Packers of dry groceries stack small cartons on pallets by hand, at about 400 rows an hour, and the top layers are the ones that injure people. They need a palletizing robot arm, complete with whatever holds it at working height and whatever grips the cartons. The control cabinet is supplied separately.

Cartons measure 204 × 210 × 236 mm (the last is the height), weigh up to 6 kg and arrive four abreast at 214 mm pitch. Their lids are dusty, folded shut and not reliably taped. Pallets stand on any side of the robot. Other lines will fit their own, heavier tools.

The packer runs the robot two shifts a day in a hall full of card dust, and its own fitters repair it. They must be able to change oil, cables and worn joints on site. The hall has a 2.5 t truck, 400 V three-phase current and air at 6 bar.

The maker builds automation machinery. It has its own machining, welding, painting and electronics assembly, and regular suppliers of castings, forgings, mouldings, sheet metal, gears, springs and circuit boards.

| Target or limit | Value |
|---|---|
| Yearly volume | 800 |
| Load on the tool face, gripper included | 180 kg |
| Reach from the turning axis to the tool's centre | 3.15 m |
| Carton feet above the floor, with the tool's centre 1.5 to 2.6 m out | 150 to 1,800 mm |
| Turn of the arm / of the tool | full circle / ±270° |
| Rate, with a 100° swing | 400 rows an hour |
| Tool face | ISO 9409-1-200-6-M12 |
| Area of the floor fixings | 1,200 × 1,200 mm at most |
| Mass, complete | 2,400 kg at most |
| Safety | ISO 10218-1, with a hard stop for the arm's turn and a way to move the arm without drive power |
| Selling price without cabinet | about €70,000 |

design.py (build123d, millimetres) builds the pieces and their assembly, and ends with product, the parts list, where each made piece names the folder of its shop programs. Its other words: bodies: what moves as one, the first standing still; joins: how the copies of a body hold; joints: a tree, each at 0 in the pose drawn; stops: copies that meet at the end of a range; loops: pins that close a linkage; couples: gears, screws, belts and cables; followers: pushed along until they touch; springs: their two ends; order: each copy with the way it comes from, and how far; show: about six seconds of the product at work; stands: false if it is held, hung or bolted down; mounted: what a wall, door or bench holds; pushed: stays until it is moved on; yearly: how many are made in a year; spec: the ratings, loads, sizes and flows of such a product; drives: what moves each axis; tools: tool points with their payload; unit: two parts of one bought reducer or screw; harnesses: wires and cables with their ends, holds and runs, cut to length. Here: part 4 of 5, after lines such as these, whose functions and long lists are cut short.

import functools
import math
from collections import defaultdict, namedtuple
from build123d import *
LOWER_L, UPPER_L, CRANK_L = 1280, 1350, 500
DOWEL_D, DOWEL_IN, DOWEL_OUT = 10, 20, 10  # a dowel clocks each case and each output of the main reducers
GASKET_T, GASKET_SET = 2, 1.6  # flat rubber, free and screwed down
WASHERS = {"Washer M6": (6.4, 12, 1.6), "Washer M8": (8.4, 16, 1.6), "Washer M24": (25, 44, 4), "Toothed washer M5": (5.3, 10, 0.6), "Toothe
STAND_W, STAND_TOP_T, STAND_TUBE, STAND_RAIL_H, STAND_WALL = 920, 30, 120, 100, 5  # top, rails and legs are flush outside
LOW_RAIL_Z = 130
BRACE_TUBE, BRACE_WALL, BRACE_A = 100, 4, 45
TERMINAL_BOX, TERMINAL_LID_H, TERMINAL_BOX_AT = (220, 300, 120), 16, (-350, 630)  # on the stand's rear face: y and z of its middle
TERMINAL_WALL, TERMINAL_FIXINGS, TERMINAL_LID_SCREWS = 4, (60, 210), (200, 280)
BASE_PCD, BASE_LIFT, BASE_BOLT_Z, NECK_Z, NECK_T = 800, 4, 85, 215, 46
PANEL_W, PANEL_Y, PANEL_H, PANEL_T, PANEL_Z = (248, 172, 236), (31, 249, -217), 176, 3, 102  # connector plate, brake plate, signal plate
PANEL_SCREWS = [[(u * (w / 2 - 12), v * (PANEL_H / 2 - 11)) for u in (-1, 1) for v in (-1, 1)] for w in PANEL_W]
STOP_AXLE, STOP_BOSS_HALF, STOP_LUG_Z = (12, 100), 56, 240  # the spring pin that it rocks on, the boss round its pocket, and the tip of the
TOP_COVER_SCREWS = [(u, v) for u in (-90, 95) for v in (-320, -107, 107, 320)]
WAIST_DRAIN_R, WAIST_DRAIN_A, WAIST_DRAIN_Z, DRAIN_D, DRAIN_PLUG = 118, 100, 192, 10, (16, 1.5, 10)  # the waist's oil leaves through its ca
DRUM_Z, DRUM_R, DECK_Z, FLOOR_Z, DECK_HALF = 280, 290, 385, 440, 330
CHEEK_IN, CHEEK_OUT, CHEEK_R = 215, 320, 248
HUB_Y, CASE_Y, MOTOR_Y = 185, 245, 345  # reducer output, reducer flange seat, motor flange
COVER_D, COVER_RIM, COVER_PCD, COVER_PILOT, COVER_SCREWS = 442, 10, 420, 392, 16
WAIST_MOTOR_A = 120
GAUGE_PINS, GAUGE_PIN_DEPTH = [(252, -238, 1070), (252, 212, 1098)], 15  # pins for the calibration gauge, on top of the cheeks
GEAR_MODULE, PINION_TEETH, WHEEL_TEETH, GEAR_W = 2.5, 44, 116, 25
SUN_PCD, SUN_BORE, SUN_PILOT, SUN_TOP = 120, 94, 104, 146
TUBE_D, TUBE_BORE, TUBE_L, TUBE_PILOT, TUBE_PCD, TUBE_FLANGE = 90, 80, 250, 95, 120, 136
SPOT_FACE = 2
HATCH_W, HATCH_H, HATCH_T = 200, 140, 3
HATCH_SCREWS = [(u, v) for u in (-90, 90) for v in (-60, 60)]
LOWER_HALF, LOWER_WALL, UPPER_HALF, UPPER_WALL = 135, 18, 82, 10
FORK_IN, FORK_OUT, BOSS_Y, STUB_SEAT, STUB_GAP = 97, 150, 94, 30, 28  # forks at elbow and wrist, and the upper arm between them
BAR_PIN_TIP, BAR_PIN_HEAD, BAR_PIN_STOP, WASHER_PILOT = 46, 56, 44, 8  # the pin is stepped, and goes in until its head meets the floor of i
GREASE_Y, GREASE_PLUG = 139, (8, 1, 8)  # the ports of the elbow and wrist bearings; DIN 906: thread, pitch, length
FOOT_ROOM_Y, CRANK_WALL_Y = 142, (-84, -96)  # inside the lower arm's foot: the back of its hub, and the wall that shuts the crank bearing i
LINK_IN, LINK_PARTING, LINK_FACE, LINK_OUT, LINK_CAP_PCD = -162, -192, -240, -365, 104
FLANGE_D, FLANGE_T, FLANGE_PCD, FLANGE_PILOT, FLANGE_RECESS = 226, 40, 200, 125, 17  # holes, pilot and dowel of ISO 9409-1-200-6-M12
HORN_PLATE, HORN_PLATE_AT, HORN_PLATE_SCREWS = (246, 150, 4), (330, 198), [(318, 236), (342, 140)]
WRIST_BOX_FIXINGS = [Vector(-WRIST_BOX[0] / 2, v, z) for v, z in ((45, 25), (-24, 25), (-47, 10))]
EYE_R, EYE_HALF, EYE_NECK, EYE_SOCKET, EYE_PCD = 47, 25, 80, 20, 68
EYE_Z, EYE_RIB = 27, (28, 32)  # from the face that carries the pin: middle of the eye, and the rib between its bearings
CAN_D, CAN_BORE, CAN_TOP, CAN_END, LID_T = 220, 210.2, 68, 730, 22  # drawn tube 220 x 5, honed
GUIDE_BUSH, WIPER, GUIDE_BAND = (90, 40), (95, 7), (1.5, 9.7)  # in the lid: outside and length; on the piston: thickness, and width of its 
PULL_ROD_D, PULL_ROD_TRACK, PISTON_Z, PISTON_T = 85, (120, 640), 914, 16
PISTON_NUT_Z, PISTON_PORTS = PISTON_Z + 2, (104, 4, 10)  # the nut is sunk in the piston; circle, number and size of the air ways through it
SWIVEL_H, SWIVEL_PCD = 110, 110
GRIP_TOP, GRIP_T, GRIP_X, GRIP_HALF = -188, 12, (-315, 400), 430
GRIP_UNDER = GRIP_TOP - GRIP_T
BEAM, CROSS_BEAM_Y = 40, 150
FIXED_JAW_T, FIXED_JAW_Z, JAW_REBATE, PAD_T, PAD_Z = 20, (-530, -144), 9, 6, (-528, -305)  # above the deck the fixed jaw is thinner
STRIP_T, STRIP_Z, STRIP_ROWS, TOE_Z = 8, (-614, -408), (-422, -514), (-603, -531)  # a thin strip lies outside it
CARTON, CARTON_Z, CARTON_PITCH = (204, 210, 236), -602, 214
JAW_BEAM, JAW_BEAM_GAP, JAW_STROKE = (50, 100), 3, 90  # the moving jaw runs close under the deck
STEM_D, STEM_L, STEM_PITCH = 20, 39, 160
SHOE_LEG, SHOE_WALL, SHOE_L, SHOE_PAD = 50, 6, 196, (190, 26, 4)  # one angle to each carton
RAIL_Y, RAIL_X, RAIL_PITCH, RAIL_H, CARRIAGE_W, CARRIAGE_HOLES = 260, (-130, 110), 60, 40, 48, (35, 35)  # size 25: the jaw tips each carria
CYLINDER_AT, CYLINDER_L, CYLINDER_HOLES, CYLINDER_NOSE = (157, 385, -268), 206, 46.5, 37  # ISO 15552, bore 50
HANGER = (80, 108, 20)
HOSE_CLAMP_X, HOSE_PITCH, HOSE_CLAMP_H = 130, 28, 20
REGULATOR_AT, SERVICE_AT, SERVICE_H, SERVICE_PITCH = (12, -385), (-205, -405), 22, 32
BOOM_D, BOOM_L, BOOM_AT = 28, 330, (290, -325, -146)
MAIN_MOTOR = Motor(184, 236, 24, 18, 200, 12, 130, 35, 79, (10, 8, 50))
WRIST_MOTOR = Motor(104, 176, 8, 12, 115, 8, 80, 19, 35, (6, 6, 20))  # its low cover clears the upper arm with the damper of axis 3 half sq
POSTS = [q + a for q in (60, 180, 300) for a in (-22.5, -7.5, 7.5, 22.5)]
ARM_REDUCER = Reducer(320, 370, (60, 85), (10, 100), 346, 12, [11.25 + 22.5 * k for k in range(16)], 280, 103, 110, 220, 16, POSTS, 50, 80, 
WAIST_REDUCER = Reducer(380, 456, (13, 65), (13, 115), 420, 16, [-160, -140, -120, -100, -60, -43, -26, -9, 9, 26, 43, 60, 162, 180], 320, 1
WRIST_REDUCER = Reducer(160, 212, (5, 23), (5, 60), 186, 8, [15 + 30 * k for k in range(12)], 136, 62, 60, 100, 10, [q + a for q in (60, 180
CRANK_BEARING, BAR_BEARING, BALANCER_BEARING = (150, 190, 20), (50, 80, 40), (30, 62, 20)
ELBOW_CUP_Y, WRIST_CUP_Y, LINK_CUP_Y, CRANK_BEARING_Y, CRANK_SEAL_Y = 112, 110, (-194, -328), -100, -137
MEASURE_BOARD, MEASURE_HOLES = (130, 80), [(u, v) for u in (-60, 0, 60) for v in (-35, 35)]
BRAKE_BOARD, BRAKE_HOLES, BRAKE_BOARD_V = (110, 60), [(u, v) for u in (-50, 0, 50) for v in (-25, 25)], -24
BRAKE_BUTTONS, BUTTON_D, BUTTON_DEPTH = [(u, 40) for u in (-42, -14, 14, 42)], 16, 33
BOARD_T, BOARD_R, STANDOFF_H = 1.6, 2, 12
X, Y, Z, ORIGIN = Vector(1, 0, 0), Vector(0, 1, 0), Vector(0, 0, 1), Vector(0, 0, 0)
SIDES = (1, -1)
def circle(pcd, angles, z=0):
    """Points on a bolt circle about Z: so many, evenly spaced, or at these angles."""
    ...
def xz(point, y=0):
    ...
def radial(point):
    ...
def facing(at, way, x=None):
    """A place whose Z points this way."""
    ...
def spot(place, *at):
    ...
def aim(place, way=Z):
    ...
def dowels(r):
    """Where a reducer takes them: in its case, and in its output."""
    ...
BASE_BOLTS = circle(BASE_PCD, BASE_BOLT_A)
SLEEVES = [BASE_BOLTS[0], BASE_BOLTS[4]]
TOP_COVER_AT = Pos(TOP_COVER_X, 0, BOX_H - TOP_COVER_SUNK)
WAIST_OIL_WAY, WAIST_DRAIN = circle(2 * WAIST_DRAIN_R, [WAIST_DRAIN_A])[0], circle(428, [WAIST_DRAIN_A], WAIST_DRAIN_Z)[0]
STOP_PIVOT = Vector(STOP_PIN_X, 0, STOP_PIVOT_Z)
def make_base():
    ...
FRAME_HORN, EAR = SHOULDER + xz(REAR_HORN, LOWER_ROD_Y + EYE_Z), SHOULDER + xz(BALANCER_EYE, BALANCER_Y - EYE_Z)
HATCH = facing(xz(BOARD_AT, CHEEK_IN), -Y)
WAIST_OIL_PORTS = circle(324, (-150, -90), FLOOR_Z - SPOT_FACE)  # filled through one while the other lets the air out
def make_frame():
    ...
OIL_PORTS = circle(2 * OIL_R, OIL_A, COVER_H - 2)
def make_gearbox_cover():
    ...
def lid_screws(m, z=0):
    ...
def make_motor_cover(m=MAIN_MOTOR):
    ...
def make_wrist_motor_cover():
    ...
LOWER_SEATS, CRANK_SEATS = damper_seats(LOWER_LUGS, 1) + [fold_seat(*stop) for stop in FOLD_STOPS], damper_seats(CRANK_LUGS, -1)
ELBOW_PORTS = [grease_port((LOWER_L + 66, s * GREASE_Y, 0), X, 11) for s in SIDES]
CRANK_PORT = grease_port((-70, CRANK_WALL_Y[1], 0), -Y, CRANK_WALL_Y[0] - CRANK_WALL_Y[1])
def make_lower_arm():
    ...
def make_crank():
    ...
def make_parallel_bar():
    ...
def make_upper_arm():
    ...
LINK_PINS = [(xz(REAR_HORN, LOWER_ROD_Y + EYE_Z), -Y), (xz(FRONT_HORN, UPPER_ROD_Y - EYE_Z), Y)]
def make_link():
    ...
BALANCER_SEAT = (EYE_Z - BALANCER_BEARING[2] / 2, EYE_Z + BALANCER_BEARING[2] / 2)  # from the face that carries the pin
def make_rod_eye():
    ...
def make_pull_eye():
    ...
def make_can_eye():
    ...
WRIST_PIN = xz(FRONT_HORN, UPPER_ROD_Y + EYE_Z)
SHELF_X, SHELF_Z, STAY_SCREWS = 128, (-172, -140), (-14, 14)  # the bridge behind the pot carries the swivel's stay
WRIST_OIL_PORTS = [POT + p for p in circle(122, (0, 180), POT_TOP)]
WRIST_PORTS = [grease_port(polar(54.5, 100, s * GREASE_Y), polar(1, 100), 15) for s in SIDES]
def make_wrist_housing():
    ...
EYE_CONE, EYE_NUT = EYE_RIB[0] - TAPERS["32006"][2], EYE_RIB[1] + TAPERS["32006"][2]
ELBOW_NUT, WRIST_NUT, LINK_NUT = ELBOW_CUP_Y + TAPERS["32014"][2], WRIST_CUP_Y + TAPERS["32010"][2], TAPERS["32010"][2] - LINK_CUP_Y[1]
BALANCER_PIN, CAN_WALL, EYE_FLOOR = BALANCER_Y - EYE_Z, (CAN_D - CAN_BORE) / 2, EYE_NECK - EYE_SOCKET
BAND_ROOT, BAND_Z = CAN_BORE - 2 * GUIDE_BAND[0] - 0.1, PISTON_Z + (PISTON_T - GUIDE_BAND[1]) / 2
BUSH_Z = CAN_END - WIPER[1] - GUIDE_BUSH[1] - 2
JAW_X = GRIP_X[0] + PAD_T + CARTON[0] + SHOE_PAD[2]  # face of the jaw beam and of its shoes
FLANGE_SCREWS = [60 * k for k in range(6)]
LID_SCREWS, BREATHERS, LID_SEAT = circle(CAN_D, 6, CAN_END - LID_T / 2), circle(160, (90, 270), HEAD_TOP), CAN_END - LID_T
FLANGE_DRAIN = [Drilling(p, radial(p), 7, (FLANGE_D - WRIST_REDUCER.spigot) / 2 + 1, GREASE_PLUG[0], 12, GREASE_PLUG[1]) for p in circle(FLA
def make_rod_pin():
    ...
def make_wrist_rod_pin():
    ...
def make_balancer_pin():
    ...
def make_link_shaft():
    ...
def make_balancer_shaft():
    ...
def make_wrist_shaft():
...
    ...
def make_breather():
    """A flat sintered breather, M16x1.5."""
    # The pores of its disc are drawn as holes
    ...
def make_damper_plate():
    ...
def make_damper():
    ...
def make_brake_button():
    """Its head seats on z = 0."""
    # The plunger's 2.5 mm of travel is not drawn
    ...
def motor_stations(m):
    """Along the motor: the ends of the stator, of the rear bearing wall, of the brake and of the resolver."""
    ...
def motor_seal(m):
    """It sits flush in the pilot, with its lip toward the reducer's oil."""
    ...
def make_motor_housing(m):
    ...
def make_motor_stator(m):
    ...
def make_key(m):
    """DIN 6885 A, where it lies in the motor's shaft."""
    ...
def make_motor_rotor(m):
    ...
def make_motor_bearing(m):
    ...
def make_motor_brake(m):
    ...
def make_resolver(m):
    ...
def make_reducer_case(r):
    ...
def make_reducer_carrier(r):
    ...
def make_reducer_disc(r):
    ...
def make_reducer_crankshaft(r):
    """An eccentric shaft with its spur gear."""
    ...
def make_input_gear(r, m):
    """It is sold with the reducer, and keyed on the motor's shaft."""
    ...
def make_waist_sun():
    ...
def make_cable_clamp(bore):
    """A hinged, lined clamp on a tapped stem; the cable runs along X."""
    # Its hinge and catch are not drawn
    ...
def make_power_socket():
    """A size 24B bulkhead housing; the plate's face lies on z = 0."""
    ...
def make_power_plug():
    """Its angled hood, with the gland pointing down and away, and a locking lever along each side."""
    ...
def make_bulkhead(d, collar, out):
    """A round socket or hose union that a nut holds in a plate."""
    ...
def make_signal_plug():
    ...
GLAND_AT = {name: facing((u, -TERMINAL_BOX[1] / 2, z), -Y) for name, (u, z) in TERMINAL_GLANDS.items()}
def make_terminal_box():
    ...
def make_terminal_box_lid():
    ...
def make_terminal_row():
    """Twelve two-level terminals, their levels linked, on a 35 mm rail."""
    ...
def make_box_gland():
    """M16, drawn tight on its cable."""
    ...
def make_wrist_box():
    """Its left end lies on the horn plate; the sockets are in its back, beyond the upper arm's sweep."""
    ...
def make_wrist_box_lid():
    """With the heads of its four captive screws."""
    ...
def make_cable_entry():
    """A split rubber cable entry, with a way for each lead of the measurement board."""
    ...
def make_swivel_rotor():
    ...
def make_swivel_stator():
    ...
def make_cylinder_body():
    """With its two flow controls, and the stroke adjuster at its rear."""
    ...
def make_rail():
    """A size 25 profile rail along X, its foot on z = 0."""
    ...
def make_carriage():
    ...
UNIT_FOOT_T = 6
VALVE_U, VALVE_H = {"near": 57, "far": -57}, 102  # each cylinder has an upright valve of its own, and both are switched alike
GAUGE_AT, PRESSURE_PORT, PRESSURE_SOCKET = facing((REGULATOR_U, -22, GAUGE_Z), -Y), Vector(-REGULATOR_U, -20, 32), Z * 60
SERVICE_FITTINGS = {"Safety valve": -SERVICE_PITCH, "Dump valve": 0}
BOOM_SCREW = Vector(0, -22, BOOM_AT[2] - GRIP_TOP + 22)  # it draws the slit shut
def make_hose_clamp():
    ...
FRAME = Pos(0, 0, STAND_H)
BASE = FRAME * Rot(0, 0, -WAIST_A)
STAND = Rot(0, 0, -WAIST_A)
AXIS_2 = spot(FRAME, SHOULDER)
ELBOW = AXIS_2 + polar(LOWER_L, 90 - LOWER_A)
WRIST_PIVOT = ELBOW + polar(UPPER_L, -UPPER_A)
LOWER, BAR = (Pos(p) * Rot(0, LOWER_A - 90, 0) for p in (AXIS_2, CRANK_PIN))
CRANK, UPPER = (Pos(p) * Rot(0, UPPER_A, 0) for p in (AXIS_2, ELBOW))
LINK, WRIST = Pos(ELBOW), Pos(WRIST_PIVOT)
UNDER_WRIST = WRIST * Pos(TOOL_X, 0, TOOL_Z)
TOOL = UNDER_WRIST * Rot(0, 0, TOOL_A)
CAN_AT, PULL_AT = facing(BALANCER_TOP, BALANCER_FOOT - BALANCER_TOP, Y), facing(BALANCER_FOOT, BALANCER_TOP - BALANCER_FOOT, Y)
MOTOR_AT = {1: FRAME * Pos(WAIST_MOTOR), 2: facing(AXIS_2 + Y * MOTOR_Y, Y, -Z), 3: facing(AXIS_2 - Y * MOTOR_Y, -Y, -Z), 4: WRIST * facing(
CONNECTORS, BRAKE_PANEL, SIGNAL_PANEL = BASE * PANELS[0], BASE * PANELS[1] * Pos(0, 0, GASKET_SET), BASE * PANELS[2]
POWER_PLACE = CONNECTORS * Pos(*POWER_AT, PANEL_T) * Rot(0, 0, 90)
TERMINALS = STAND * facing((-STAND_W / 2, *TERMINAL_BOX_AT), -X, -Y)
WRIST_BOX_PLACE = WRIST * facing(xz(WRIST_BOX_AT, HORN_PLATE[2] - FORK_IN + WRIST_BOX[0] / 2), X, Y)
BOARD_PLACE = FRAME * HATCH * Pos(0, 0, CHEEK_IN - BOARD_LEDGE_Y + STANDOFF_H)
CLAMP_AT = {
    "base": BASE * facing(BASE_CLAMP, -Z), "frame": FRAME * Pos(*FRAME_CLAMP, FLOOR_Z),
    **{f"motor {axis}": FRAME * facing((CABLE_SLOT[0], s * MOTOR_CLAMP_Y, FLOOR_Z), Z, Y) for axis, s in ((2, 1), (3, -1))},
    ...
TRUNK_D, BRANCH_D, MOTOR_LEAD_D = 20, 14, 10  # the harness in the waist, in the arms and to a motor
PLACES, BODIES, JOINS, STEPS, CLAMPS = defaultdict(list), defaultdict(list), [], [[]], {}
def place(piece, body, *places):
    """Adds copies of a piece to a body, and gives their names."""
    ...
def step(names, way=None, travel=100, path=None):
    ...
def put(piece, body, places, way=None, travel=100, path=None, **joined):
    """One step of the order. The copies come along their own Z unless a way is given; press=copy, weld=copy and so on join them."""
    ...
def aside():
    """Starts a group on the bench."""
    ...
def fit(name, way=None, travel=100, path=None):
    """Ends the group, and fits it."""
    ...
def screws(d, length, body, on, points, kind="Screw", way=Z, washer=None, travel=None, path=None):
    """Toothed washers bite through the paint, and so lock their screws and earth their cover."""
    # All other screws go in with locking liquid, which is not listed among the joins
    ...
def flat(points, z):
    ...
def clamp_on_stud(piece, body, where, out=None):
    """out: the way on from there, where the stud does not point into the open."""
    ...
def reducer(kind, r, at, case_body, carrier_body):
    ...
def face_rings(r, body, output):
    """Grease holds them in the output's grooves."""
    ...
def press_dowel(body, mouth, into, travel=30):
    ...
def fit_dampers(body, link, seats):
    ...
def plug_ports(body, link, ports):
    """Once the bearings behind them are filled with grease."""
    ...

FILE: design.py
def fit_motor(axis, kind, m, body, gear):
    """O-ring and gear go on the motor on the bench."""
    at, rotor = MOTOR_AT[axis], f"rotor {axis}"
    aside()
    step([*[name for part in ("housing", "stator", "brake", "resolver") for name in place(f"{kind} motor {part}", body, at)],
          *place(f"{kind} motor bearing", body, at * Pos(0, 0, 2), at * Pos(0, 0, motor_stations(m)[2])), *place(f"{kind} motor seal", body, at * facing(Z, -Z)), *place(f"{kind} motor rotor", rotor, at)])
    put(f"O-ring {m.pilot}", body, at, -aim(at))
    put(f"{kind} motor key", rotor, at, aim(at, X), 20)
    if gear == "Pinion":
        put(gear, rotor, at * Pos(0, 0, -m.out - 1), -aim(at))
        put("Pinion washer", rotor, at * facing(Z * (-m.out - 1), -Z), travel=10)
    else:
        put(gear, rotor, at, -aim(at))
    screws(m.screw - 2, 25 if m is MAIN_MOTOR else 20, rotor, at, [Z * (-m.out - (5 if gear == "Pinion" else 8))], way=-Z)
    fit(f"motor {axis}", aim(at), 130)
    screws(m.screw, 35 if m is MAIN_MOTOR else 25, body, at, circle(m.pcd, 4, m.flange))
    for part, z in (("gasket", (GASKET_SET - GASKET_T) / 2), ("cover", GASKET_SET)):
        put(f"Motor {part}" if m is MAIN_MOTOR else f"Wrist motor {part}", body, at * Pos(0, 0, m.length + z), travel=20)
    screws(5, 35 if m is MAIN_MOTOR else 20, body, at, lid_screws(m, m.length + GASKET_SET + m.cover), washer="Toothed washer M5")


def fit_eye(body, host, pin, eye):
    """On the bench: both cups, the inner cone and the seal go into a levelling rod's eye."""
    inner = pin * facing(Z * EYE_RIB[0], -Z)
    put("Eye bearing cup", body, pin * Pos(0, 0, EYE_RIB[1]), travel=30, press=eye)
    put("Eye bearing cup", body, inner, travel=35, press=eye)
    put("Eye bearing cone", host, inner, travel=35)
    put("Eye seal", body, pin * Pos(0, 0, EYE_Z - EYE_HALF + 1), -aim(pin), 15, press=eye)


def fit_balancer_eye(body, host, pin, eye):
    """On the bench: the spherical roller bearing and the seal go into one of the balancer's eyes."""
    at = pin * Pos(0, 0, BALANCER_SEAT[0])
    JOINS.append([step(place("Balancer bearing outer ring", body, at) + place("Balancer bearing inner ring", host, at), -aim(pin), 45), eye, "press"])
    put("Balancer seal", body, pin * Pos(0, 0, EYE_Z - EYE_HALF + 1), -aim(pin), 15, press=eye)


def close_eye(body, host, pin, cone=True):
    """On the pin: outer cone, lock nut and cap."""
    if cone:
        put("Eye bearing cone", host, pin * Pos(0, 0, EYE_RIB[1]), travel=30)
    put("Lock nut KM6", host, pin * Pos(0, 0, EYE_NUT if cone else BALANCER_SEAT[1]), travel=25)
    face = pin * Pos(0, 0, EYE_Z + EYE_HALF)
    put("Eye cap", body, face, travel=15)
    screws(5, 12, body, face, circle(EYE_PCD, 3, 5), "Button screw")


def weld_eye(body, pin, to, piece="Rod eye"):
    return put(piece, body, pin * Pos(0, 0, EYE_Z), -aim(pin, X), 30, weld=to)


def levelling_rod(piece, body, ends):
    """A tube with an eye welded to each end; ends are (body that carries the pin, the pin's place)."""
    first = ends[0][1]
    aside()
    tube = put(piece, body, facing(spot(first, 0, 0, EYE_Z), aim(first, X), Y))
    eyes = [weld_eye(body, pin, tube) for _, pin in ends]
    for (host, pin), eye in zip(ends, eyes):
        fit_eye(body, host, pin, eye)


def fit_stub(shaft, at, fork, fork_body, bearing, cup_y, seal, nut, cap):
    """One side of the elbow or the wrist pivot."""
    put(shaft, "upper arm", at, travel=140, glue="Upper arm-1")
    put(seal, fork_body, at * Pos(0, 0, FORK_IN + 2), travel=280, press=fork)
    put(f"{bearing} cup", fork_body, at * Pos(0, 0, cup_y), travel=270, press=fork)
    put(f"{bearing} cone", "upper arm", at * Pos(0, 0, cup_y), travel=270)
    put(f"Lock nut {nut[0]}", "upper arm", at * Pos(0, 0, nut[1]), travel=240)
    return put(cap, fork_body, at * Pos(0, 0, FORK_OUT), travel=230, press=fork)


def build_stand():
    """MAG welds: fillets inside, and flare grooves, ground flat, on the outer faces."""
    # The top is not skimmed after welding, and the shims that level the robot's feet on it are not drawn
    sides = [STAND * Rot(0, 0, 90 * k) for k in range(4)]
    top = put("Stand top", "base", STAND * Pos(0, 0, STAND_UNDER))
    legs = [put("Box leg" if k == 2 else "Stand leg", "base", side * Pos(LEG_AT, LEG_AT) * Rot(0, 0, 180), -Z, weld=top) for k, side in enumerate(sides)]
    for k, side in enumerate(sides):
        upper = put("Stand rail", "base", side * facing((LEG_AT, 0, STAND_UNDER - STAND_RAIL_H / 2), Y, -Z), aim(side, X), 150, weld=top)
        brace = put("Stand brace", "base", side * Pos(LEG_AT, 0, STAND_UNDER - STAND_RAIL_H - BRACE_RISE / 2) * Rot(0, 0, 90) * Rot(0, BRACE_A, 0), aim(side, X), 150, weld=upper)
        lower = put("Stand rail", "base", side * facing((LEG_AT, 0, LOW_RAIL_Z), Y, -Z), aim(side, X), 150, weld=brace)
        JOINS.extend([rail, leg, "weld"] for rail in (upper, lower) for leg in (legs[k], legs[k - 1]))
    for side, leg in zip(sides, legs):
        put("Stand foot", "base", side * Pos(LEG_AT, LEG_AT), -Z, 30, weld=leg)


def fit_terminal_box():
    """Here the signal cable parts into the cabinet's measurement link and the cell's gripper bus."""
    step(place("Terminal box", "base", TERMINALS) + place("Terminal row", "base", TERMINALS), aim(TERMINALS), 200)
    screws(6, 12, "base", STAND * Pos(-LEG_AT - TERMINAL_WALL, -LEG_AT), BOX_FIXINGS, way=-X, washer="Washer M6", travel=150)
    put("Box gland", "base", [TERMINALS * at for at in GLAND_AT.values()], travel=20)
    put("Terminal box lid", "base", TERMINALS, travel=30)
    screws(4, 25, "base", TERMINALS, flat(square(*TERMINAL_LID_SCREWS), TERMINAL_BOX[2] - 5))


def build_waist():
    r = WAIST_REDUCER
    put("Guide sleeve", "base", [BASE * Pos(p) for p in SLEEVES], travel=20)
    aside()
    put("Base", "base", BASE)
    clamp_on_stud("Trunk clamp", "base", "base")
    put("Stop pin", "stop pin", BASE * Pos(STOP_PIVOT), travel=160)
    put("Stop pin axle", "base", BASE * facing(STOP_PIVOT, -X), travel=500, press="Base-1")  # driven in through the connector plate's window; its friction holds the pin where the waist's lug leaves it
    put("Drain plug", "base", BASE * facing(WAIST_DRAIN - radial(WAIST_DRAIN), radial(WAIST_DRAIN)), travel=20)
    fit("base", Z)
    screws(24, 120, "base", BASE, [p + Z * BASE_BOLT_Z for p in BASE_BOLTS], washer="Washer M24")
    on_base, on_frame = BASE * Pos(0, 0, NECK_Z), FRAME * Pos(0, 0, NECK_Z)
    unit = reducer("Waist", r, on_base, "frame", "base")
    PLACES["Waist reducer case"][0] = on_frame
    meshed = on_frame * Rot(0, 0, WAIST_MOTOR_A + (180 + (WAIST_MOTOR_A + 180) * PINION_TEETH) / WHEEL_TEETH)
    press_dowel("base", on_base * Pos(dowels(r)[1]), "Base-1")
    aside()
    step(unit + place("Waist reducer sun", "centre gear", meshed))
    put("Tube seal", "base", on_base * Pos(0, 0, -6), -Z, 30, press=unit[1])
    face_rings(r, "base", on_base)
    fit("waist reducer", Z)
    screws(16, 150, "base", on_base, circle(r.out_pcd, POSTS, r.height), washer="Conical washer M16")
    put("Centre gear", "centre gear", meshed * Pos(0, 0, SUN_TOP))
    screws(6, 35, "centre gear", meshed, circle(SUN_PCD, 6, SUN_TOP + GEAR_W))
    put(f"O-ring {r.body}", "frame", FRAME * facing(Z * DRUM_Z, -Z), Z, 150)
    aside()
    press_dowel("frame", FRAME * facing(dowels(r)[0] + Z * DRUM_Z, -Z), put("Frame", "frame", FRAME), 60)
    fit("frame", Z, 200)
    screws(16, 200, "frame", FRAME, circle(r.pcd, r.angles, FLOOR_Z - SPOT_FACE), washer="Conical washer M16")
    put("Gauge pin", "frame", [FRAME * Pos(x, y, z - GAUGE_PIN_DEPTH) for x, y, z in GAUGE_PINS], travel=80, press="Frame-1")
    put("Oil plug M20", "frame", [FRAME * Pos(p) for p in WAIST_OIL_PORTS], travel=20)
    aside()
    for piece in ("Cable tube", f"O-ring {TUBE_PILOT}"):
        put(piece, "frame", FRAME * Pos(0, 0, FLOOR_Z), -Z, 270)
    fit("cable tube", Z, 270)
    screws(6, 20, "frame", FRAME, circle(TUBE_PCD, 3, FLOOR_Z + 8), washer="Washer M6")
    put("Standoff", "frame", [BOARD_PLACE * Pos(u, v, -STANDOFF_H) for u, v in MEASURE_HOLES])
    put("Measurement board", "frame", BOARD_PLACE)
    put("Screw M3x6", "frame", [BOARD_PLACE * Pos(p) for p in flat(MEASURE_HOLES, BOARD_T)])
    over_screws = [Y * -5, Z * 10, Y * -100]
    put("Hatch gasket", "frame", FRAME * HATCH * Pos(0, 0, (GASKET_SET - GASKET_T) / 2), path=over_screws)
    put("Board hatch", "frame", FRAME * HATCH * Pos(0, 0, GASKET_SET), path=over_screws)
    screws(6, 16, "frame", FRAME * HATCH, flat(HATCH_SCREWS, GASKET_SET + HATCH_T), "Button screw", washer="Toothed washer M6")
    clamp_on_stud("Trunk clamp", "frame", "frame")
    for where in ("motor 2", "motor 3"):
        clamp_on_stud("Motor clamp", "frame", where)
    fit_motor(1, "Main", MAIN_MOTOR, "frame", "Pinion")


def build_shoulder():
    r = ARM_REDUCER
    aside()
    put("Lower arm", "lower arm", LOWER)
    clamp_on_stud("Arm clamp", "lower arm", "foot", aim(LOWER, X) * -400)
    bearing = facing(AXIS_2 + Y * CRANK_BEARING_Y, -Y)
    rings = place("Crank bearing outer ring", "lower arm", bearing) + place("Crank bearing inner ring", "crank", bearing)
    JOINS.append([step(rings, -Y, 40), "Lower arm-1", "press"])
    put("Crank seal", "lower arm", facing(AXIS_2 + Y * CRANK_SEAL_Y, Y), -Y, 30, press="Lower arm-1")
    put("Crank", "crank", CRANK, -Y, 60, press=rings[1])
    put("Grease plug", "lower arm", LOWER * facing((CRANK_PORT.at.X, CRANK_WALL_Y[0], 0), Y), path=[Y * 20, aim(LOWER, X) * -400])
    for casting, s, link, seats in (("Lower arm", 1, LOWER, LOWER_SEATS), ("Crank", -1, CRANK, CRANK_SEATS)):
        fit_dampers(casting.lower(), link, seats)
        press_dowel(casting.lower(), link * facing(Y * s * HUB_Y, Y * s) * Pos(dowels(r)[1]), f"{casting}-1")
    fit("lower arm", Z, 600)  # a hoist holds it until both reducers are in
    for axis, s, body, link in ((2, 1, "lower arm", LOWER), (3, -1, "crank", CRANK)):
        fixed, output = facing(AXIS_2 + Y * s * HUB_Y, Y * s), link * facing(Y * s * HUB_Y, Y * s)
        cover = facing(AXIS_2 + Y * s * CHEEK_OUT, Y * s, -s * X)
        press_dowel("frame", fixed * Pos(dowels(r)[0] + Z * r.flange_z[0]), "Frame-1", 100)
        unit = reducer("Arm", r, output, "frame", body)
        PLACES["Arm reducer case"][-1] = fixed
        aside()
        step(unit)
        put(f"O-ring {r.body}", "frame", fixed * Pos(0, 0, r.flange_z[0]), Y * -s)
        face_rings(r, body, output)
        fit(f"reducer {axis}", Y * s, 160)
        screws(12, 40, "frame", fixed, circle(r.pcd, r.angles, r.flange_z[1]))
        screws(16, 130, body, output, circle(r.out_pcd, POSTS, r.height), washer="Conical washer M16")
        aside()
        for piece in ("Gearbox cover", f"O-ring {COVER_PILOT}"):
            put(piece, "frame", cover, Y * -s, 20)
        fit(f"cover {axis}", Y * s, 30)
        screws(8, 25, "frame", cover, circle(COVER_PCD, COVER_SCREWS, COVER_RIM))
        put("Drain coupling", "frame", cover * Pos(OIL_PORTS[0]), travel=20)
        put("Oil plug M20", "frame", cover * Pos(OIL_PORTS[1]), travel=20)
        fit_motor(axis, "Main", MAIN_MOTOR, "frame", "Arm reducer input gear")


def build_elbow():
    put("Upper arm", "upper arm", UPPER, travel=200)
    for s, shaft in ((1, "Balancer shaft"), (-1, "Link shaft")):
        cover = fit_stub(shaft, facing(ELBOW, Y * s), "Lower arm-1", "lower arm", "Elbow bearing", ELBOW_CUP_Y, "Elbow seal", ("KM14", ELBOW_NUT), "Elbow cover")
        put("Cover seal", "lower arm", facing(ELBOW + Y * s * (FORK_OUT + 9), Y * -s), Y * s, 230, press=cover)
    plug_ports("lower arm", LOWER, ELBOW_PORTS)
    ends = (("crank", "Crank-1", CRANK), ("upper arm", "Upper arm-1", UPPER))
    aside()
    bar = put("Parallel bar", "parallel bar", BAR)
    for body, _, link in ends:
        at = link * facing((-CRANK_L, -BAR_BEARING[2] / 2, 0), Y)
        JOINS.append([step(place("Bar bearing outer ring", "parallel bar", at) + place("Bar bearing inner ring", body, at), Y, 70), bar, "press"])
        for s in SIDES:
            put("Thrust washer", "parallel bar", link * facing(X * -CRANK_L, Y * s), travel=25, press=bar)
    fit("parallel bar", -aim(UPPER, X), 200)
    for k, (body, fork, link) in enumerate(ends, 1):
        pin = put("Bar pin", body, link * facing(X * -CRANK_L, -Y), travel=150, press=fork)
        JOINS.append([pin, f"Bar bearing inner ring-{k}", "press"])  # against a feeler behind the far washer, which keeps the bar in the middle
        put("Lock screw M8x25", body, link * facing((-CRANK_L - BAR_PIN_HEAD / 2 - 25, -55, 0), -X), travel=40)


def draw_in_clamps():
    """These four are shut round the arm harness on the bench, drawn in with it, and screwed on from outside."""
    by_foot, by_window = [(-420, 0, 0), (0, 0, -400)], [(0, 130, 0)]
    for name, moves in (("top", [(0, -60, 0), (-530, 0, -60), *by_foot]), ("middle", [(0, -60, 0), *by_foot])):
        CLAMPS[name] = put("Arm clamp", "lower arm", CLAMP_AT[name], path=[aim(LOWER, move) for move in moves])
        screws(8, 30, "lower arm", CLAMP_AT[name], [Z * -LOWER_WALL], "Button screw", -Z)
    for name, moves in (("root", [(0, -10, 0), (130, 0, 6), *by_window]), ("nose", [(0, -10, 0), (-340, 0, 92), (-230, 0, 39), *by_window])):
        CLAMPS[name] = put("Arm clamp", "upper arm", CLAMP_AT[name], path=[aim(UPPER, move) for move in moves])
        screws(8, 25, "upper arm", CLAMP_AT[name], [Z * (-UPPER_WALL - 3)], "Button screw", -Z)


def build_wrist():
    r, at = WRIST_REDUCER, UNDER_WRIST * Pos(0, 0, FLANGE_T)
    aside()
    put("Wrist housing", "wrist", WRIST)
    unit = reducer("Wrist", r, TOOL * Pos(0, 0, FLANGE_T), "wrist", "tool")
    PLACES["Wrist reducer case"][0] = at
    aside()
    step(unit)
    put(f"O-ring {r.body}", "wrist", at * facing(Z * r.flange_z[1], -Z), Z)
    fit("reducer 4", -Z, 90)
    screws(8, 30, "wrist", at, circle(r.pcd, r.angles, r.flange_z[0] + r.screw), way=-Z)
    put(f"O-ring {r.spigot}", "tool", at, -Z, 20)
    flange = put("Tool flange", "tool", TOOL, -Z, 30)
    put("Wrist drain plug", "tool", [TOOL * facing(port.at, port.way) for port in FLANGE_DRAIN], travel=15)
    screws(10, 40, "tool", TOOL, circle(r.out_pcd, r.out_angles, FLANGE_RECESS), way=-Z)
    put("Flange dowel", "tool", TOOL * Pos(circle(FLANGE_PCD, [30], -12)[0]), -Z, 30, press=flange)
    put("Oil plug M10", "wrist", [WRIST * Pos(p) for p in WRIST_OIL_PORTS], travel=20)
    fit_motor(4, "Wrist", WRIST_MOTOR, "wrist", "Wrist reducer input gear")
    clamp_on_stud("Arm clamp", "wrist", "wrist", X * -250)
    put("Horn plate", "wrist", WRIST * facing(xz(HORN_PLATE_AT, -FORK_IN), Y, -X), travel=30)
    screws(8, 16, "wrist", WRIST, [xz(p, HORN_PLATE[2] - FORK_IN) for p in HORN_PLATE_SCREWS], "Button screw", Y)
    step(place("Wrist box", "wrist", WRIST_BOX_PLACE) + place("Wrist box lid", "wrist", WRIST_BOX_PLACE), X, 120)
    screws(6, 16, "wrist", WRIST_BOX_PLACE, [p - X * HORN_PLATE[2] for p in WRIST_BOX_FIXINGS], "Button screw", -X, "Toothed washer M6")
    stay = WRIST * facing((SHELF_X, 0, sum(SHELF_Z) / 2), -X, -Y)
    put("Swivel stay", "wrist", stay, travel=250)
    put("Button screw M6x16", "wrist", [stay * Pos(u, 0, SWIVEL_STAY.thickness) for u in STAY_SCREWS], travel=250)
    fit("wrist", aim(UPPER, X), 200)
    for s, shaft in ((-1, "Wrist locating shaft"), (1, "Wrist shaft")):
        fit_stub(shaft, facing(WRIST_PIVOT, Y * s), "Wrist housing-1", "wrist", "Pivot bearing", WRIST_CUP_Y, "Wrist seal", ("KM10", WRIST_NUT), "Wrist cap")
    plug_ports("wrist", WRIST, WRIST_PORTS)


def build_levelling():
    up, out = aim(LOWER, X), aim(UPPER, X)
    horn, rear = facing(spot(FRAME, FRAME_HORN), -Y, up), facing(ELBOW + LINK_PINS[0][0], -Y, -up)
    front, wrist = facing(ELBOW + LINK_PINS[1][0], Y, out), facing(WRIST_PIVOT + WRIST_PIN, -Y, -out)
    put("Rod pin", "frame", horn, travel=50, glue="Frame-1")  # the pins are locked like the stub shafts
    put("Wrist rod pin", "wrist", wrist, travel=60, glue="Wrist housing-1")
    levelling_rod("Upper rod", "upper rod", [("link", front), ("wrist", wrist)])
    fit("upper rod", -Y, 70)
    close_eye("upper rod", "wrist", wrist)
    inner, outer = facing(ELBOW + Y * LINK_CUP_Y[0], Y), facing(ELBOW + Y * LINK_CUP_Y[1], -Y)
    aside()
    link = put("Link", "link", LINK)
    for pin in (rear, front):
        put("Rod pin", "link", pin, travel=50, glue=link)
    for cup in (inner, outer):
        put("Pivot bearing cup", "link", cup, travel=50, press=link)
    put("Pivot bearing cone", "upper arm", inner, travel=50)
    put("Link seal", "link", facing(ELBOW + Y * (LINK_IN - 1), -Y), Y, 20, press=link)
    fit("link", -Y, 220)
    put("Pivot bearing cone", "upper arm", outer, travel=50)
    put("Lock nut KM10", "upper arm", facing(ELBOW - Y * LINK_NUT, -Y), travel=30)
    cap = facing(ELBOW + Y * LINK_OUT, -Y)
    put("Link cap", "link", cap, travel=20)
    screws(6, 20, "link", cap, circle(LINK_CAP_PCD, 6, 10), "Button screw")
    close_eye("upper rod", "link", front)
    levelling_rod("Lower rod", "lower rod", [("frame", horn), ("link", rear)])
    fit("lower rod", -Y, 70)
    close_eye("lower rod", "frame", horn)
    close_eye("lower rod", "link", rear)


def build_balancer():
    down = aim(CAN_AT)
    top, foot = facing(ELBOW + Y * BALANCER_PIN, Y, down), facing(spot(FRAME, EAR), Y, -down)
    put("Balancer pin", "frame", foot, travel=50, glue="Frame-1")
    aside()
    can = put("Can", "balancer can", CAN_AT)
    can_eye = weld_eye("balancer can", top, put("Can head", "balancer can", CAN_AT, -down, 30, weld=can), "Can eye")
    aside()
    pull_eye = weld_eye("balancer rod", foot, put("Pull rod", "balancer rod", PULL_AT), "Pull eye")
    aside()
    lid = put("Can lid", "balancer can", CAN_AT)
    put("Guide bush", "balancer can", CAN_AT * Pos(0, 0, BUSH_Z), -down, 100, press=lid)
    put("Wiper", "balancer can", CAN_AT * Pos(0, 0, CAN_END - WIPER[1]), travel=20, press=lid)
    fit("can lid", -down, 640)
    for which in ("inner", "outer"):
        put(f"{which.title()} spring", "balancer can", CAN_AT * facing(Z * (LID_SEAT - SPRING_RAISED[which]), -Z), -down, 600)
    # A press holds the springs down for the piston and its nut, and two jacking screws hold the length until both eyes are on; neither is drawn
    put("Piston", "balancer rod", PULL_AT, travel=100)
    put("Lock nut KM10", "balancer rod", PULL_AT * Pos(0, 0, PISTON_NUT_Z), travel=30)
    STEPS[-1].append({"put": place("Guide band", "balancer rod", PULL_AT * Pos(0, 0, BAND_Z + 0.1)), "in_place": "wound"})  # a strip, cut to length and wrapped into its groove
    fit("spring pack", down, 640)
    for p in LID_SCREWS:
        screws(10, 20, "balancer can", CAN_AT, [p], "Button screw", radial(p))
    fit_balancer_eye("balancer can", "upper arm", top, can_eye)
    fit_balancer_eye("balancer rod", "frame", foot, pull_eye)
    fit("balancer", Y, 70)
    close_eye("balancer can", "upper arm", top, cone=False)
    close_eye("balancer rod", "frame", foot, cone=False)
    put("Breather", "balancer can", [CAN_AT * facing(p, -Z) for p in BREATHERS], travel=20)


def build_panels():
    face = CONNECTORS * Pos(0, 0, PANEL_T)
    aside()
    put("Connector plate", "base", CONNECTORS)
    put("Power socket", "base", POWER_PLACE, travel=30)
    screws(4, 8, "base", CONNECTORS, flat(POWER_SCREWS, 0), way=-Z)
    screws(6, 16, "base", face, flat([EARTH_AT], 0), "Button screw")
    put("Toothed washer M6", "base", CONNECTORS * facing((*EARTH_AT, 0), -Z), travel=30)
    for z in (-0.7, -6.7):  # the earth wire's ring lies between the nuts
        put("Earth nut", "base", CONNECTORS * facing((*EARTH_AT, z), -Z), travel=30)
    fit("connector plate", aim(face), 250)
    aside()
    put("Signal plate", "base", SIGNAL_PANEL)
    for piece, at in (("Signal socket", SIGNAL_AT), ("Air union", AIR_AT)):
        put(piece, "base", SIGNAL_PANEL * Pos(*at, PANEL_T), travel=30)
        put(f"{piece} nut", "base", SIGNAL_PANEL * facing((*at, 0), -Z), travel=30)
    fit("signal plate", aim(face), 250)
    aside()
    put("Brake plate", "base", BRAKE_PANEL)
    put("Brake button", "base", [BRAKE_PANEL * Pos(u, v, PANEL_T) for u, v in BRAKE_BUTTONS], travel=40)
    put("Brake button nut", "base", [BRAKE_PANEL * facing((u, v, 0), -Z) for u, v in BRAKE_BUTTONS], travel=40)
    put("Standoff", "base", [BRAKE_PANEL * facing((u, v, 0), -Z) for u, v in BRAKE_POSTS], travel=20)
    put("Standoff nut", "base", [BRAKE_PANEL * Pos(u, v, PANEL_T) for u, v in BRAKE_POSTS], travel=20)
    put("Brake board", "base", BRAKE_PANEL * facing((0, BRAKE_BOARD_V, -STANDOFF_H), -Z, -X), travel=30)
    screws(3, 6, "base", BRAKE_PANEL, flat(BRAKE_POSTS, -STANDOFF_H - BOARD_T), way=-Z)
    put("Brake gasket", "base", BRAKE_PANEL * Pos(0, 0, -(GASKET_SET + GASKET_T) / 2), -aim(face), 50)
    fit("brake plate", aim(face), 250)
    for panel, points in zip((CONNECTORS, BRAKE_PANEL, SIGNAL_PANEL), PANEL_SCREWS):
        screws(6, 12, "base", panel, flat(points, PANEL_T), "Button screw", washer="Toothed washer M6", travel=250)
    put("Base gasket", "base", BASE * TOP_COVER_AT * Pos(0, 0, (GASKET_SET - GASKET_T) / 2), travel=30)
    put("Base cover", "base", BASE * TOP_COVER_AT * Pos(0, 0, GASKET_SET), travel=30)
    screws(6, 16, "base", BASE * TOP_COVER_AT, flat(TOP_COVER_SCREWS, GASKET_SET + PANEL_T), "Button screw", washer="Toothed washer M6")
    put("Power plug", "base", POWER_PLACE, travel=250)
    put("Signal plug", "base", SIGNAL_PANEL * Pos(*SIGNAL_AT, PANEL_T), travel=250)


def close_hatch():
    """The leads have been plugged through the hatch's window; the split entry shuts round them, and snaps into it."""
    put("Cable entry", "frame", FRAME * HATCH * Pos(0, 0, GASKET_SET), path=[Y * -110, X * 700], snap="Board hatch-1")


def unit_at(name):
    return TOOL * Pos(*UNIT_FEET[name][0], GRIP_TOP)


CYLINDERS = [TOOL * facing((CYLINDER_AT[0], s * CYLINDER_AT[1], CYLINDER_AT[2]), -X, -Y) for s in (-1, 1)]

def build_gripper():
    across, upright = aim(TOOL, X), lambda x, y=0, z=0: TOOL * facing((x, y, z), X, Y)
    step(place("Swivel rotor", "tool", TOOL) + place("Swivel stator", "wrist", UNDER_WRIST), -Z, 60)
    screws(12, 35, "tool", TOOL, circle(FLANGE_PCD, FLANGE_SCREWS, -16), way=-Z)
    aside()
    put("Deck", "tool", TOOL * Pos(0, 0, GRIP_UNDER))
    put("Side beam", "tool", TOOL * facing((SIDE_BEAM_X, 0, GRIP_TOP + BEAM / 2), Y), Z)
    put("Cross beam", "tool", [upright(0, s * CROSS_BEAM_Y, GRIP_TOP + BEAM / 2) for s in SIDES], Z)
    screws(8, 30, "tool", TOOL, flat([(x, s * CROSS_BEAM_Y) for x in CROSS_SCREWS for s in SIDES], GRIP_UNDER), way=-Z)
    screws(8, 65, "tool", TOOL, [(SIDE_BEAM_X, y, GRIP_UNDER) for y in SIDE_SCREWS], way=-Z)
    for piece, z in (("Washer M8", 0), ("Nut M8", WASHERS["Washer M8"][2])):
        put(piece, "tool", [TOOL * Pos(SIDE_BEAM_X, y, GRIP_TOP + BEAM + z) for y in SIDE_SCREWS], travel=20)
    on_beams = [(HOSE_CLAMP_X, s * CROSS_BEAM_Y) for s in SIDES]
    put("Hose clamp", "tool", [TOOL * Pos(p) for p in flat(on_beams, GRIP_TOP + BEAM)], travel=20)
    screws(6, 35, "tool", TOOL, flat(on_beams, GRIP_TOP + BEAM + HOSE_CLAMP_H))
    beam_x = JAW_X + JAW_BEAM[0] / 2
    for s, cylinder in zip((-1, 1), CYLINDERS):
        rail = TOOL * facing((0, s * RAIL_Y, GRIP_UNDER), -Z)
        put("Rail", "tool", rail, travel=30)
        screws(6, 25, "tool", rail, [(x, 0, 13) for x in RAIL_SCREWS])
        put("Carriage", "jaw", rail * Pos(beam_x, 0, 0), -across, 130)
        out = cylinder * Pos(0, 0, JAW_STROKE)
        aside()
        step(place("Cylinder body", "tool", cylinder) + place("Cylinder rod", "jaw", out))
        for z, way in ((0, 1), (-CYLINDER_L - HANGER[2], -1)):
            put("Hanger", "tool", cylinder * Pos(0, 0, z), aim(cylinder) * way, 180)
            screws(8, 35, "tool", cylinder, flat(square(CYLINDER_HOLES), z + HANGER[2] * (way > 0)), way=Z * way)
        put("Coupler", "jaw", out * Pos(0, 0, CYLINDER_NOSE), travel=40)
        fit(f"cylinder {len(PLACES['Coupler'])}", -Z, 60)
    screws(8, 30, "tool", TOOL, flat(HANGER_SCREWS, GRIP_TOP))
    put("Cylinder switch", "tool", CYLINDERS[0], aim(CYLINDERS[0], X), 40, snap="Cylinder body-1")
    outside = GRIP_X[0] - FIXED_JAW_T
    jaw = put("Fixed jaw", "tool", upright(outside), -across, 30)
    screws(8, 30, "tool", TOOL, [(outside + JAW_REBATE, y, GRIP_TOP + BEAM / 2) for y in JAW_SCREWS], way=-X)
    put("Jaw pad", "tool", upright(GRIP_X[0]), travel=30, glue=jaw)
    strip = put("Jaw strip", "tool", upright(outside - STRIP_T), -across, 30)
    screws(8, 25, "tool", upright(outside - STRIP_T), flat(STRIP_SCREWS, 0), "Button screw", -Z)
    put("Jaw toe", "tool", TOOL * facing((outside + (FIXED_JAW_T + PAD_T) / 2, 0, sum(TOE_Z) / 2), Y), across, 30, glue=strip)
    coils = [unit_at("Valve island") * Pos(u + s * 11, 0, VALVE_H) for u in VALVE_U.values() for s in SIDES]
    for name in UNIT_FEET:
        step(place(name, "tool", unit_at(name)) + (place("Valve coil", "tool", *coils) if name == "Valve island" else []), Z, 30)
        screws(6, 16, "tool", TOOL, flat(unit_screws(name), GRIP_TOP + UNIT_FOOT_T), "Button screw")
    gauge = unit_at("Clamp regulator") * GAUGE_AT
    step(place("Gauge case", "tool", gauge) + place("Gauge dial", "tool", gauge), aim(gauge), 20)
    put("Pressure switch", "tool", unit_at("Clamp regulator") * Pos(PRESSURE_PORT), travel=20)
    for piece, u in SERVICE_FITTINGS.items():
        put(piece, "tool", unit_at("Service block") * Pos(u, 0, SERVICE_H), travel=20)
    boom = upright(BOOM_AT[0] - 30, *BOOM_AT[1:])
    put("Boom", "tool", boom, clamp="Boom clamp-1")
    screws(6, 40, "tool", unit_at("Boom clamp"), [BOOM_SCREW], way=-Y)
    put("Stack sensor", "tool", boom * Pos(0, 0, BOOM_L), travel=30)
    put("Spacer", "tool", TOOL, travel=30)
    fit("gripper", -Z)
    screws(12, 110, "tool", TOOL, circle(SWIVEL_PCD, 6, GRIP_UNDER), way=-Z)
    put("Jaw beam", "jaw", TOOL * facing((beam_x, 0, JAW_MID_Z), Y), -Z)
    screws(6, 70, "jaw", TOOL, [(beam_x + u, s * RAIL_Y + v, JAW_UNDER) for s in SIDES for u, v in square(*CARRIAGE_HOLES)], way=-Z)
    put("Screw M10x55", "jaw", [TOOL * facing((JAW_X + 11, s * CYLINDER_AT[1], CYLINDER_AT[2]), -X) for s in SIDES], path=[across * -80, Z * -400])
    put("Jaw stem", "jaw", [TOOL * Pos(beam_x, y, SHOE_Z) for y in STEM_Y], -Z)
    for y in CARTON_Y:
        shoe = put("Jaw shoe", "jaw", TOOL * facing((JAW_X, y, SHOE_Z), Y), -Z)
        screws(8, 65, "jaw", TOOL, [(beam_x, y + s * STEM_PITCH / 2, SHOE_Z - SHOE_WALL) for s in SIDES], way=-Z)
        put("Shoe pad", "jaw", upright(JAW_X - SHOE_PAD[2], y, SHOE_Z - SHOE_LEG + SHOE_PAD[1] / 2), -across, 30, glue=shoe)
    put("Carton", "tool", [TOOL * Pos(GRIP_X[0] + PAD_T, y, CARTON_Z) for y in CARTON_Y], -Z, 260)


build_stand()
build_waist()
build_shoulder()
build_elbow()
draw_in_clamps()
build_wrist()
build_levelling()
build_balancer()
build_panels()
fit_terminal_box()
close_hatch()
build_gripper()


def copies(name, piece):
    return [at * piece for at in PLACES[name]]


if __name__ == "__main__":
    assembly = Compound(children=[
        *copies("Stand top", make_stand_top()),  # Stand top
        *copies("Stand leg", make_stand_leg()),  # Stand leg
        *copies("Box leg", make_box_leg()),  # Box leg
        *copies("Stand rail", make_stand_rail()),  # Stand rail
        *copies("Stand brace", make_stand_brace()),  # Stand brace
        *copies("Stand foot", make_stand_foot()),  # Stand foot
        *copies("Guide sleeve", make_guide_sleeve()),  # Guide sleeve
        *copies("Base", make_base()),  # Base
        *copies("Stud M8x25", make_set_screw(8, 25)),  # Stud M8x25
        *copies("Trunk clamp", make_cable_clamp(TRUNK_D)),  # Trunk clamp
        *copies("Stop pin", make_stop_pin()),  # Stop pin
        *copies("Stop pin axle", make_spring_pin(*STOP_AXLE)),  # Stop pin axle
        *copies("Drain plug", make_set_screw(DRAIN_PLUG[0], DRAIN_PLUG[2])),  # Drain plug
        *copies("Washer M24", make_ring(*WASHERS["Washer M24"])),  # Washer M24
        *copies("Screw M24x120", make_screw(24, 120)),  # Screw M24x120
        *copies("Waist reducer case", make_reducer_case(WAIST_REDUCER)),  # Waist reducer case
        *copies("Waist reducer carrier", make_reducer_carrier(WAIST_REDUCER)),  # Waist reducer carrier
        *copies("Waist reducer disc", make_reducer_disc(WAIST_REDUCER)),  # Waist reducer disc
        *copies("Waist reducer crankshaft", make_reducer_crankshaft(WAIST_REDUCER)),  # Waist reducer crankshaft
        *copies("Waist reducer sun", make_waist_sun()),  # Waist reducer sun
        *copies("Tube seal", make_seal("Tube seal")),  # Tube seal
        *copies("Dowel", make_ring(0, DOWEL_D, DOWEL_IN + DOWEL_OUT)),  # Dowel
        *copies("O-ring 180", make_o_ring(180)),  # O-ring 180
        *copies("O-ring 260", make_o_ring(260)),  # O-ring 260
        *copies("O-ring 290", make_o_ring(290)),  # O-ring 290
        *copies("Conical washer M16", make_ring(*WASHERS["Conical washer M16"])),  # Conical washer M16
        *copies("Screw M16x150", make_screw(16, 150)),  # Screw M16x150
        *copies("Centre gear", make_centre_gear()),  # Centre gear
        *copies("Screw M6x35", make_screw(6, 35)),  # Screw M6x35
        *copies("O-ring 380", make_o_ring(380)),  # O-ring 380
        *copies("Frame", make_frame()),  # Frame
        *copies("Screw M16x200", make_screw(16, 200)),  # Screw M16x200
        *copies("Gauge pin", make_ring(0, 12, 60)),  # Gauge pin
        *copies("Oil plug M20", make_oil_plug(20)),  # Oil plug M20
        *copies("O-ring 95", make_o_ring(95)),  # O-ring 95
        *copies("Cable tube", make_cable_tube()),  # Cable tube
        *copies("Washer M6", make_ring(*WASHERS["Washer M6"])),  # Washer M6
        *copies("Screw M6x20", make_screw(6, 20)),  # Screw M6x20
        *copies("Standoff", make_standoff()),  # Standoff
        *copies("Measurement board", make_measurement_board()),  # Measurement board
        *copies("Screw M3x6", make_screw(3, 6)),  # Screw M3x6
        *copies("Motor clamp", make_cable_clamp(MOTOR_LEAD_D)),  # Motor clamp
        *copies("O-ring 130", make_o_ring(130)),  # O-ring 130
        *copies("Main motor housing", make_motor_housing(MAIN_MOTOR)),  # Main motor housing
        *copies("Main motor stator", make_motor_stator(MAIN_MOTOR)),  # Main motor stator
        *copies("Main motor brake", make_motor_brake(MAIN_MOTOR)),  # Main motor brake
        *copies("Main motor resolver", make_resolver(MAIN_MOTOR)),  # Main motor resolver
        *copies("Main motor bearing", make_motor_bearing(MAIN_MOTOR)),  # Main motor bearing
        *copies("Main motor seal", make_lip_seal(*motor_seal(MAIN_MOTOR))),  # Main motor seal
        *copies("Main motor rotor", make_motor_rotor(MAIN_MOTOR)),  # Main motor rotor
        *copies("Main motor key", make_key(MAIN_MOTOR)),  # Main motor key
        *copies("Pinion", make_pinion()),  # Pinion
        *copies("Pinion washer", make_ring(10.5, 46, 4)),  # Pinion washer
        *copies("Screw M10x25", make_screw(10, 25)),  # Screw M10x25
        *copies("Screw M12x35", make_screw(12, 35)),  # Screw M12x35
        *copies("Motor gasket", make_motor_gasket()),  # Motor gasket
        *copies("Motor cover", make_motor_cover()),  # Motor cover
        *copies("Toothed washer M5", make_ring(*WASHERS["Toothed washer M5"])),  # Toothed washer M5
        *copies("Screw M5x35", make_screw(5, 35)),  # Screw M5x35
        *copies("Lower arm", make_lower_arm()),  # Lower arm
        *copies("Arm clamp", make_cable_clamp(BRANCH_D)),  # Arm clamp
        *copies("Button screw M8x30", make_button_screw(8, 30)),  # Button screw M8x30
        *copies("Crank bearing outer ring", make_bearing_ring(CRANK_BEARING, True)),  # Crank bearing outer ring
        *copies("Crank bearing inner ring", make_bearing_ring(CRANK_BEARING, False)),  # Crank bearing inner ring
        *copies("Crank", make_crank()),  # Crank
        *copies("Damper", make_damper()),  # Damper
        *copies("Damper plate", make_damper_plate()),  # Damper plate
        *copies("Screw M6x12", make_screw(6, 12)),  # Screw M6x12
        *copies("Crank seal", make_seal("Crank seal")),  # Crank seal
        *copies("Grease plug", make_set_screw(GREASE_PLUG[0], GREASE_PLUG[2])),  # Grease plug
        *copies("O-ring 320", make_o_ring(320)),  # O-ring 320
        *copies("Arm reducer case", make_reducer_case(ARM_REDUCER)),  # Arm reducer case
        *copies("Arm reducer carrier", make_reducer_carrier(ARM_REDUCER)),  # Arm reducer carrier
        *copies("Arm reducer disc", make_reducer_disc(ARM_REDUCER)),  # Arm reducer disc
        *copies("Arm reducer crankshaft", make_reducer_crankshaft(ARM_REDUCER)),  # Arm reducer crankshaft
        *copies("Screw M12x40", make_screw(12, 40)),  # Screw M12x40
        *copies("Screw M16x130", make_screw(16, 130)),  # Screw M16x130
        *copies("O-ring 392", make_o_ring(392)),  # O-ring 392
        *copies("Gearbox cover", make_gearbox_cover()),  # Gearbox cover
        *copies("Screw M8x25", make_screw(8, 25)),  # Screw M8x25
        *copies("Drain coupling", make_drain_coupling()),  # Drain coupling
        *copies("Arm reducer input gear", make_input_gear(ARM_REDUCER, MAIN_MOTOR)),  # Arm reducer input gear
        *copies("Upper arm", make_upper_arm()),  # Upper arm
        *copies("Button screw M8x25", make_button_screw(8, 25)),  # Button screw M8x25
        *copies("Link shaft", make_link_shaft()),  # Link shaft
        *copies("Elbow seal", make_seal("Elbow seal")),  # Elbow seal
        *copies("Elbow bearing cup", make_taper_cup("32014")),  # Elbow bearing cup
        *copies("Elbow bearing cone", make_taper_cone("32014")),  # Elbow bearing cone
        *copies("Lock nut KM14", make_lock_nut("KM14")),  # Lock nut KM14
        *copies("Elbow cover", make_elbow_cover()),  # Elbow cover
        *copies("Cover seal", make_seal("Cover seal")),  # Cover seal
        *copies("Balancer shaft", make_balancer_shaft()),  # Balancer shaft
        *copies("Parallel bar", make_parallel_bar()),  # Parallel bar
        *copies("Bar bearing outer ring", make_bearing_ring(BAR_BEARING, True)),  # Bar bearing outer ring
        *copies("Bar bearing inner ring", make_bearing_ring(BAR_BEARING, False)),  # Bar bearing inner ring
        *copies("Thrust washer", make_thrust_washer()),  # Thrust washer
        *copies("Bar pin", make_bar_pin()),  # Bar pin
        *copies("Lock screw M8x25", make_set_screw(8, 25)),  # Lock screw M8x25
        *copies("Wrist housing", make_wrist_housing()),  # Wrist housing
        *copies("O-ring 160", make_o_ring(160)),  # O-ring 160
        *copies("Wrist reducer case", make_reducer_case(WRIST_REDUCER)),  # Wrist reducer case
        *copies("Wrist reducer carrier", make_reducer_carrier(WRIST_REDUCER)),  # Wrist reducer carrier
        *copies("Wrist reducer disc", make_reducer_disc(WRIST_REDUCER)),  # Wrist reducer disc
        *copies("Wrist reducer crankshaft", make_reducer_crankshaft(WRIST_REDUCER)),  # Wrist reducer crankshaft
        *copies("Screw M8x30", make_screw(8, 30)),  # Screw M8x30
        *copies("Tool flange", make_tool_flange()),  # Tool flange
        *copies("O-ring 60", make_o_ring(60)),  # O-ring 60
        *copies("Wrist drain plug", make_set_screw(GREASE_PLUG[0], GREASE_PLUG[2])),  # Wrist drain plug
        *copies("Screw M10x40", make_screw(10, 40)),  # Screw M10x40
        *copies("Flange dowel", make_ring(0, 12, 30)),  # Flange dowel
        *copies("Oil plug M10", make_oil_plug(10)),  # Oil plug M10
        *copies("O-ring 80", make_o_ring(80)),  # O-ring 80
        *copies("Wrist motor housing", make_motor_housing(WRIST_MOTOR)),  # Wrist motor housing
        *copies("Wrist motor stator", make_motor_stator(WRIST_MOTOR)),  # Wrist motor stator
        *copies("Wrist motor brake", make_motor_brake(WRIST_MOTOR)),  # Wrist motor brake
        *copies("Wrist motor resolver", make_resolver(WRIST_MOTOR)),  # Wrist motor resolver
        *copies("Wrist motor bearing", make_motor_bearing(WRIST_MOTOR)),  # Wrist motor bearing
        *copies("Wrist motor seal", make_lip_seal(*motor_seal(WRIST_MOTOR))),  # Wrist motor seal
        *copies("Wrist motor rotor", make_motor_rotor(WRIST_MOTOR)),  # Wrist motor rotor
        *copies("Wrist motor key", make_key(WRIST_MOTOR)),  # Wrist motor key
        *copies("Wrist reducer input gear", make_input_gear(WRIST_REDUCER, WRIST_MOTOR)),  # Wrist reducer input gear
        *copies("Wrist motor gasket", make_wrist_motor_gasket()),  # Wrist motor gasket
        *copies("Wrist motor cover", make_wrist_motor_cover()),  # Wrist motor cover
        *copies("Screw M5x20", make_screw(5, 20)),  # Screw M5x20
        *copies("Horn plate", make_horn_plate()),  # Horn plate
        *copies("Button screw M8x16", make_button_screw(8, 16)),  # Button screw M8x16
        *copies("Wrist box", make_wrist_box()),  # Wrist box
        *copies("Wrist box lid", make_wrist_box_lid()),  # Wrist box lid
        *copies("Swivel stay", make_swivel_stay()),  # Swivel stay
        *copies("Button screw M6x16", make_button_screw(6, 16)),  # Button screw M6x16
        *copies("Wrist shaft", make_wrist_shaft()),  # Wrist shaft
        *copies("Wrist locating shaft", make_wrist_locating_shaft()),  # Wrist locating shaft
        *copies("Wrist seal", make_seal("Wrist seal")),  # Wrist seal
        *copies("Pivot bearing cup", make_taper_cup("32010")),  # Pivot bearing cup
        *copies("Pivot bearing cone", make_taper_cone("32010")),  # Pivot bearing cone
        *copies("Lock nut KM10", make_lock_nut("KM10")),  # Lock nut KM10
        *copies("Wrist cap", make_wrist_cap()),  # Wrist cap
        *copies("Rod pin", make_rod_pin()),  # Rod pin
        *copies("Wrist rod pin", make_wrist_rod_pin()),  # Wrist rod pin
        *copies("Upper rod", make_upper_rod()),  # Upper rod
        *copies("Rod eye", make_rod_eye()),  # Rod eye
        *copies("Eye bearing cup", make_taper_cup("32006")),  # Eye bearing cup
        *copies("Eye bearing cone", make_taper_cone("32006")),  # Eye bearing cone
        *copies("Eye seal", make_seal("Eye seal")),  # Eye seal
        *copies("Lock nut KM6", make_lock_nut("KM6")),  # Lock nut KM6
        *copies("Eye cap", make_eye_cap()),  # Eye cap
        *copies("Button screw M5x12", make_button_screw(5, 12)),  # Button screw M5x12
        *copies("Link", make_link()),  # Link
        *copies("Link seal", make_seal("Link seal")),  # Link seal
        *copies("Link cap", make_link_cap()),  # Link cap
        *copies("Button screw M6x20", make_button_screw(6, 20)),  # Button screw M6x20
        *copies("Lower rod", make_lower_rod()),  # Lower rod
        *copies("Can", make_can()),  # Can
        *copies("Can head", make_can_head()),  # Can head
        *copies("Can eye", make_can_eye()),  # Can eye
        *copies("Pull rod", make_pull_rod()),  # Pull rod
        *copies("Pull eye", make_pull_eye()),  # Pull eye
        *copies("Balancer pin", make_balancer_pin()),  # Balancer pin
        *copies("Balancer bearing outer ring", make_bearing_ring(BALANCER_BEARING, True)),  # Balancer bearing outer ring
        *copies("Balancer bearing inner ring", make_bearing_ring(BALANCER_BEARING, False)),  # Balancer bearing inner ring
        *copies("Balancer seal", make_seal("Balancer seal")),  # Balancer seal
        *copies("Breather", make_breather()),  # Breather
        *copies("Can lid", make_can_lid()),  # Can lid
        *copies("Guide bush", make_ring(PULL_ROD_D, *GUIDE_BUSH)),  # Guide bush
        *copies("Wiper", make_wiper()),  # Wiper
        *copies("Guide band", make_ring(BAND_ROOT, BAND_ROOT + 2 * GUIDE_BAND[0], GUIDE_BAND[1] - 0.2)),  # Guide band
        *copies("Inner spring", make_inner_spring()),  # Inner spring
        *copies("Outer spring", make_outer_spring()),  # Outer spring
        *copies("Piston", make_piston()),  # Piston
        *copies("Button screw M10x20", make_button_screw(10, 20)),  # Button screw M10x20
        *copies("Connector plate", make_connector_plate()),  # Connector plate
        *copies("Signal plate", make_signal_plate()),  # Signal plate
        *copies("Power socket", make_power_socket()),  # Power socket
        *copies("Screw M4x8", make_screw(4, 8)),  # Screw M4x8
        *copies("Signal socket", make_bulkhead(25, 30, 20)),  # Signal socket
        *copies("Signal socket nut", make_hex_nut(25, 30, 3.5)),  # Signal socket nut
        *copies("Air union", make_bulkhead(16, 19, 16)),  # Air union
        *copies("Air union nut", make_hex_nut(16, 19, 2.8)),  # Air union nut
        *copies("Toothed washer M6", make_ring(*WASHERS["Toothed washer M6"])),  # Toothed washer M6
        *copies("Earth nut", make_hex_nut(6, 10, 5.2)),  # Earth nut
        *copies("Brake plate", make_brake_plate()),  # Brake plate
        *copies("Brake button", make_brake_button()),  # Brake button
        *copies("Brake button nut", make_hex_nut(BUTTON_D, 18, 3)),  # Brake button nut
        *copies("Brake gasket", make_brake_gasket()),  # Brake gasket
        *copies("Standoff nut", make_hex_nut(3, 5.5, 2.4)),  # Standoff nut
        *copies("Brake board", make_brake_board()),  # Brake board
        *copies("Button screw M6x12", make_button_screw(6, 12)),  # Button screw M6x12
        *copies("Base gasket", make_base_gasket()),  # Base gasket
        *copies("Base cover", make_base_cover()),  # Base cover
        *copies("Power plug", make_power_plug()),  # Power plug
        *copies("Signal plug", make_signal_plug()),  # Signal plug
        *copies("Terminal box", make_terminal_box()),  # Terminal box
        *copies("Terminal row", make_terminal_row()),  # Terminal row
        *copies("Box gland", make_box_gland()),  # Box gland
        *copies("Terminal box lid", make_terminal_box_lid()),  # Terminal box lid
        *copies("Screw M4x25", make_screw(4, 25)),  # Screw M4x25
        *copies("Hatch gasket", make_hatch_gasket()),  # Hatch gasket
        *copies("Board hatch", make_board_hatch()),  # Board hatch
        *copies("Cable entry", make_cable_entry()),  # Cable entry
        *copies("Swivel rotor", make_swivel_rotor()),  # Swivel rotor
        *copies("Swivel stator", make_swivel_stator()),  # Swivel stator
        *copies("Deck", make_deck()),  # Deck
        *copies("Side beam", make_side_beam()),  # Side beam
        *copies("Cross beam", make_cross_beam()),  # Cross beam
        *copies("Hose clamp", make_hose_clamp()),  # Hose clamp
        *copies("Rail", make_rail()),  # Rail
        *copies("Carriage", make_carriage()),  # Carriage
        *copies("Cylinder body", make_cylinder_body()),  # Cylinder body
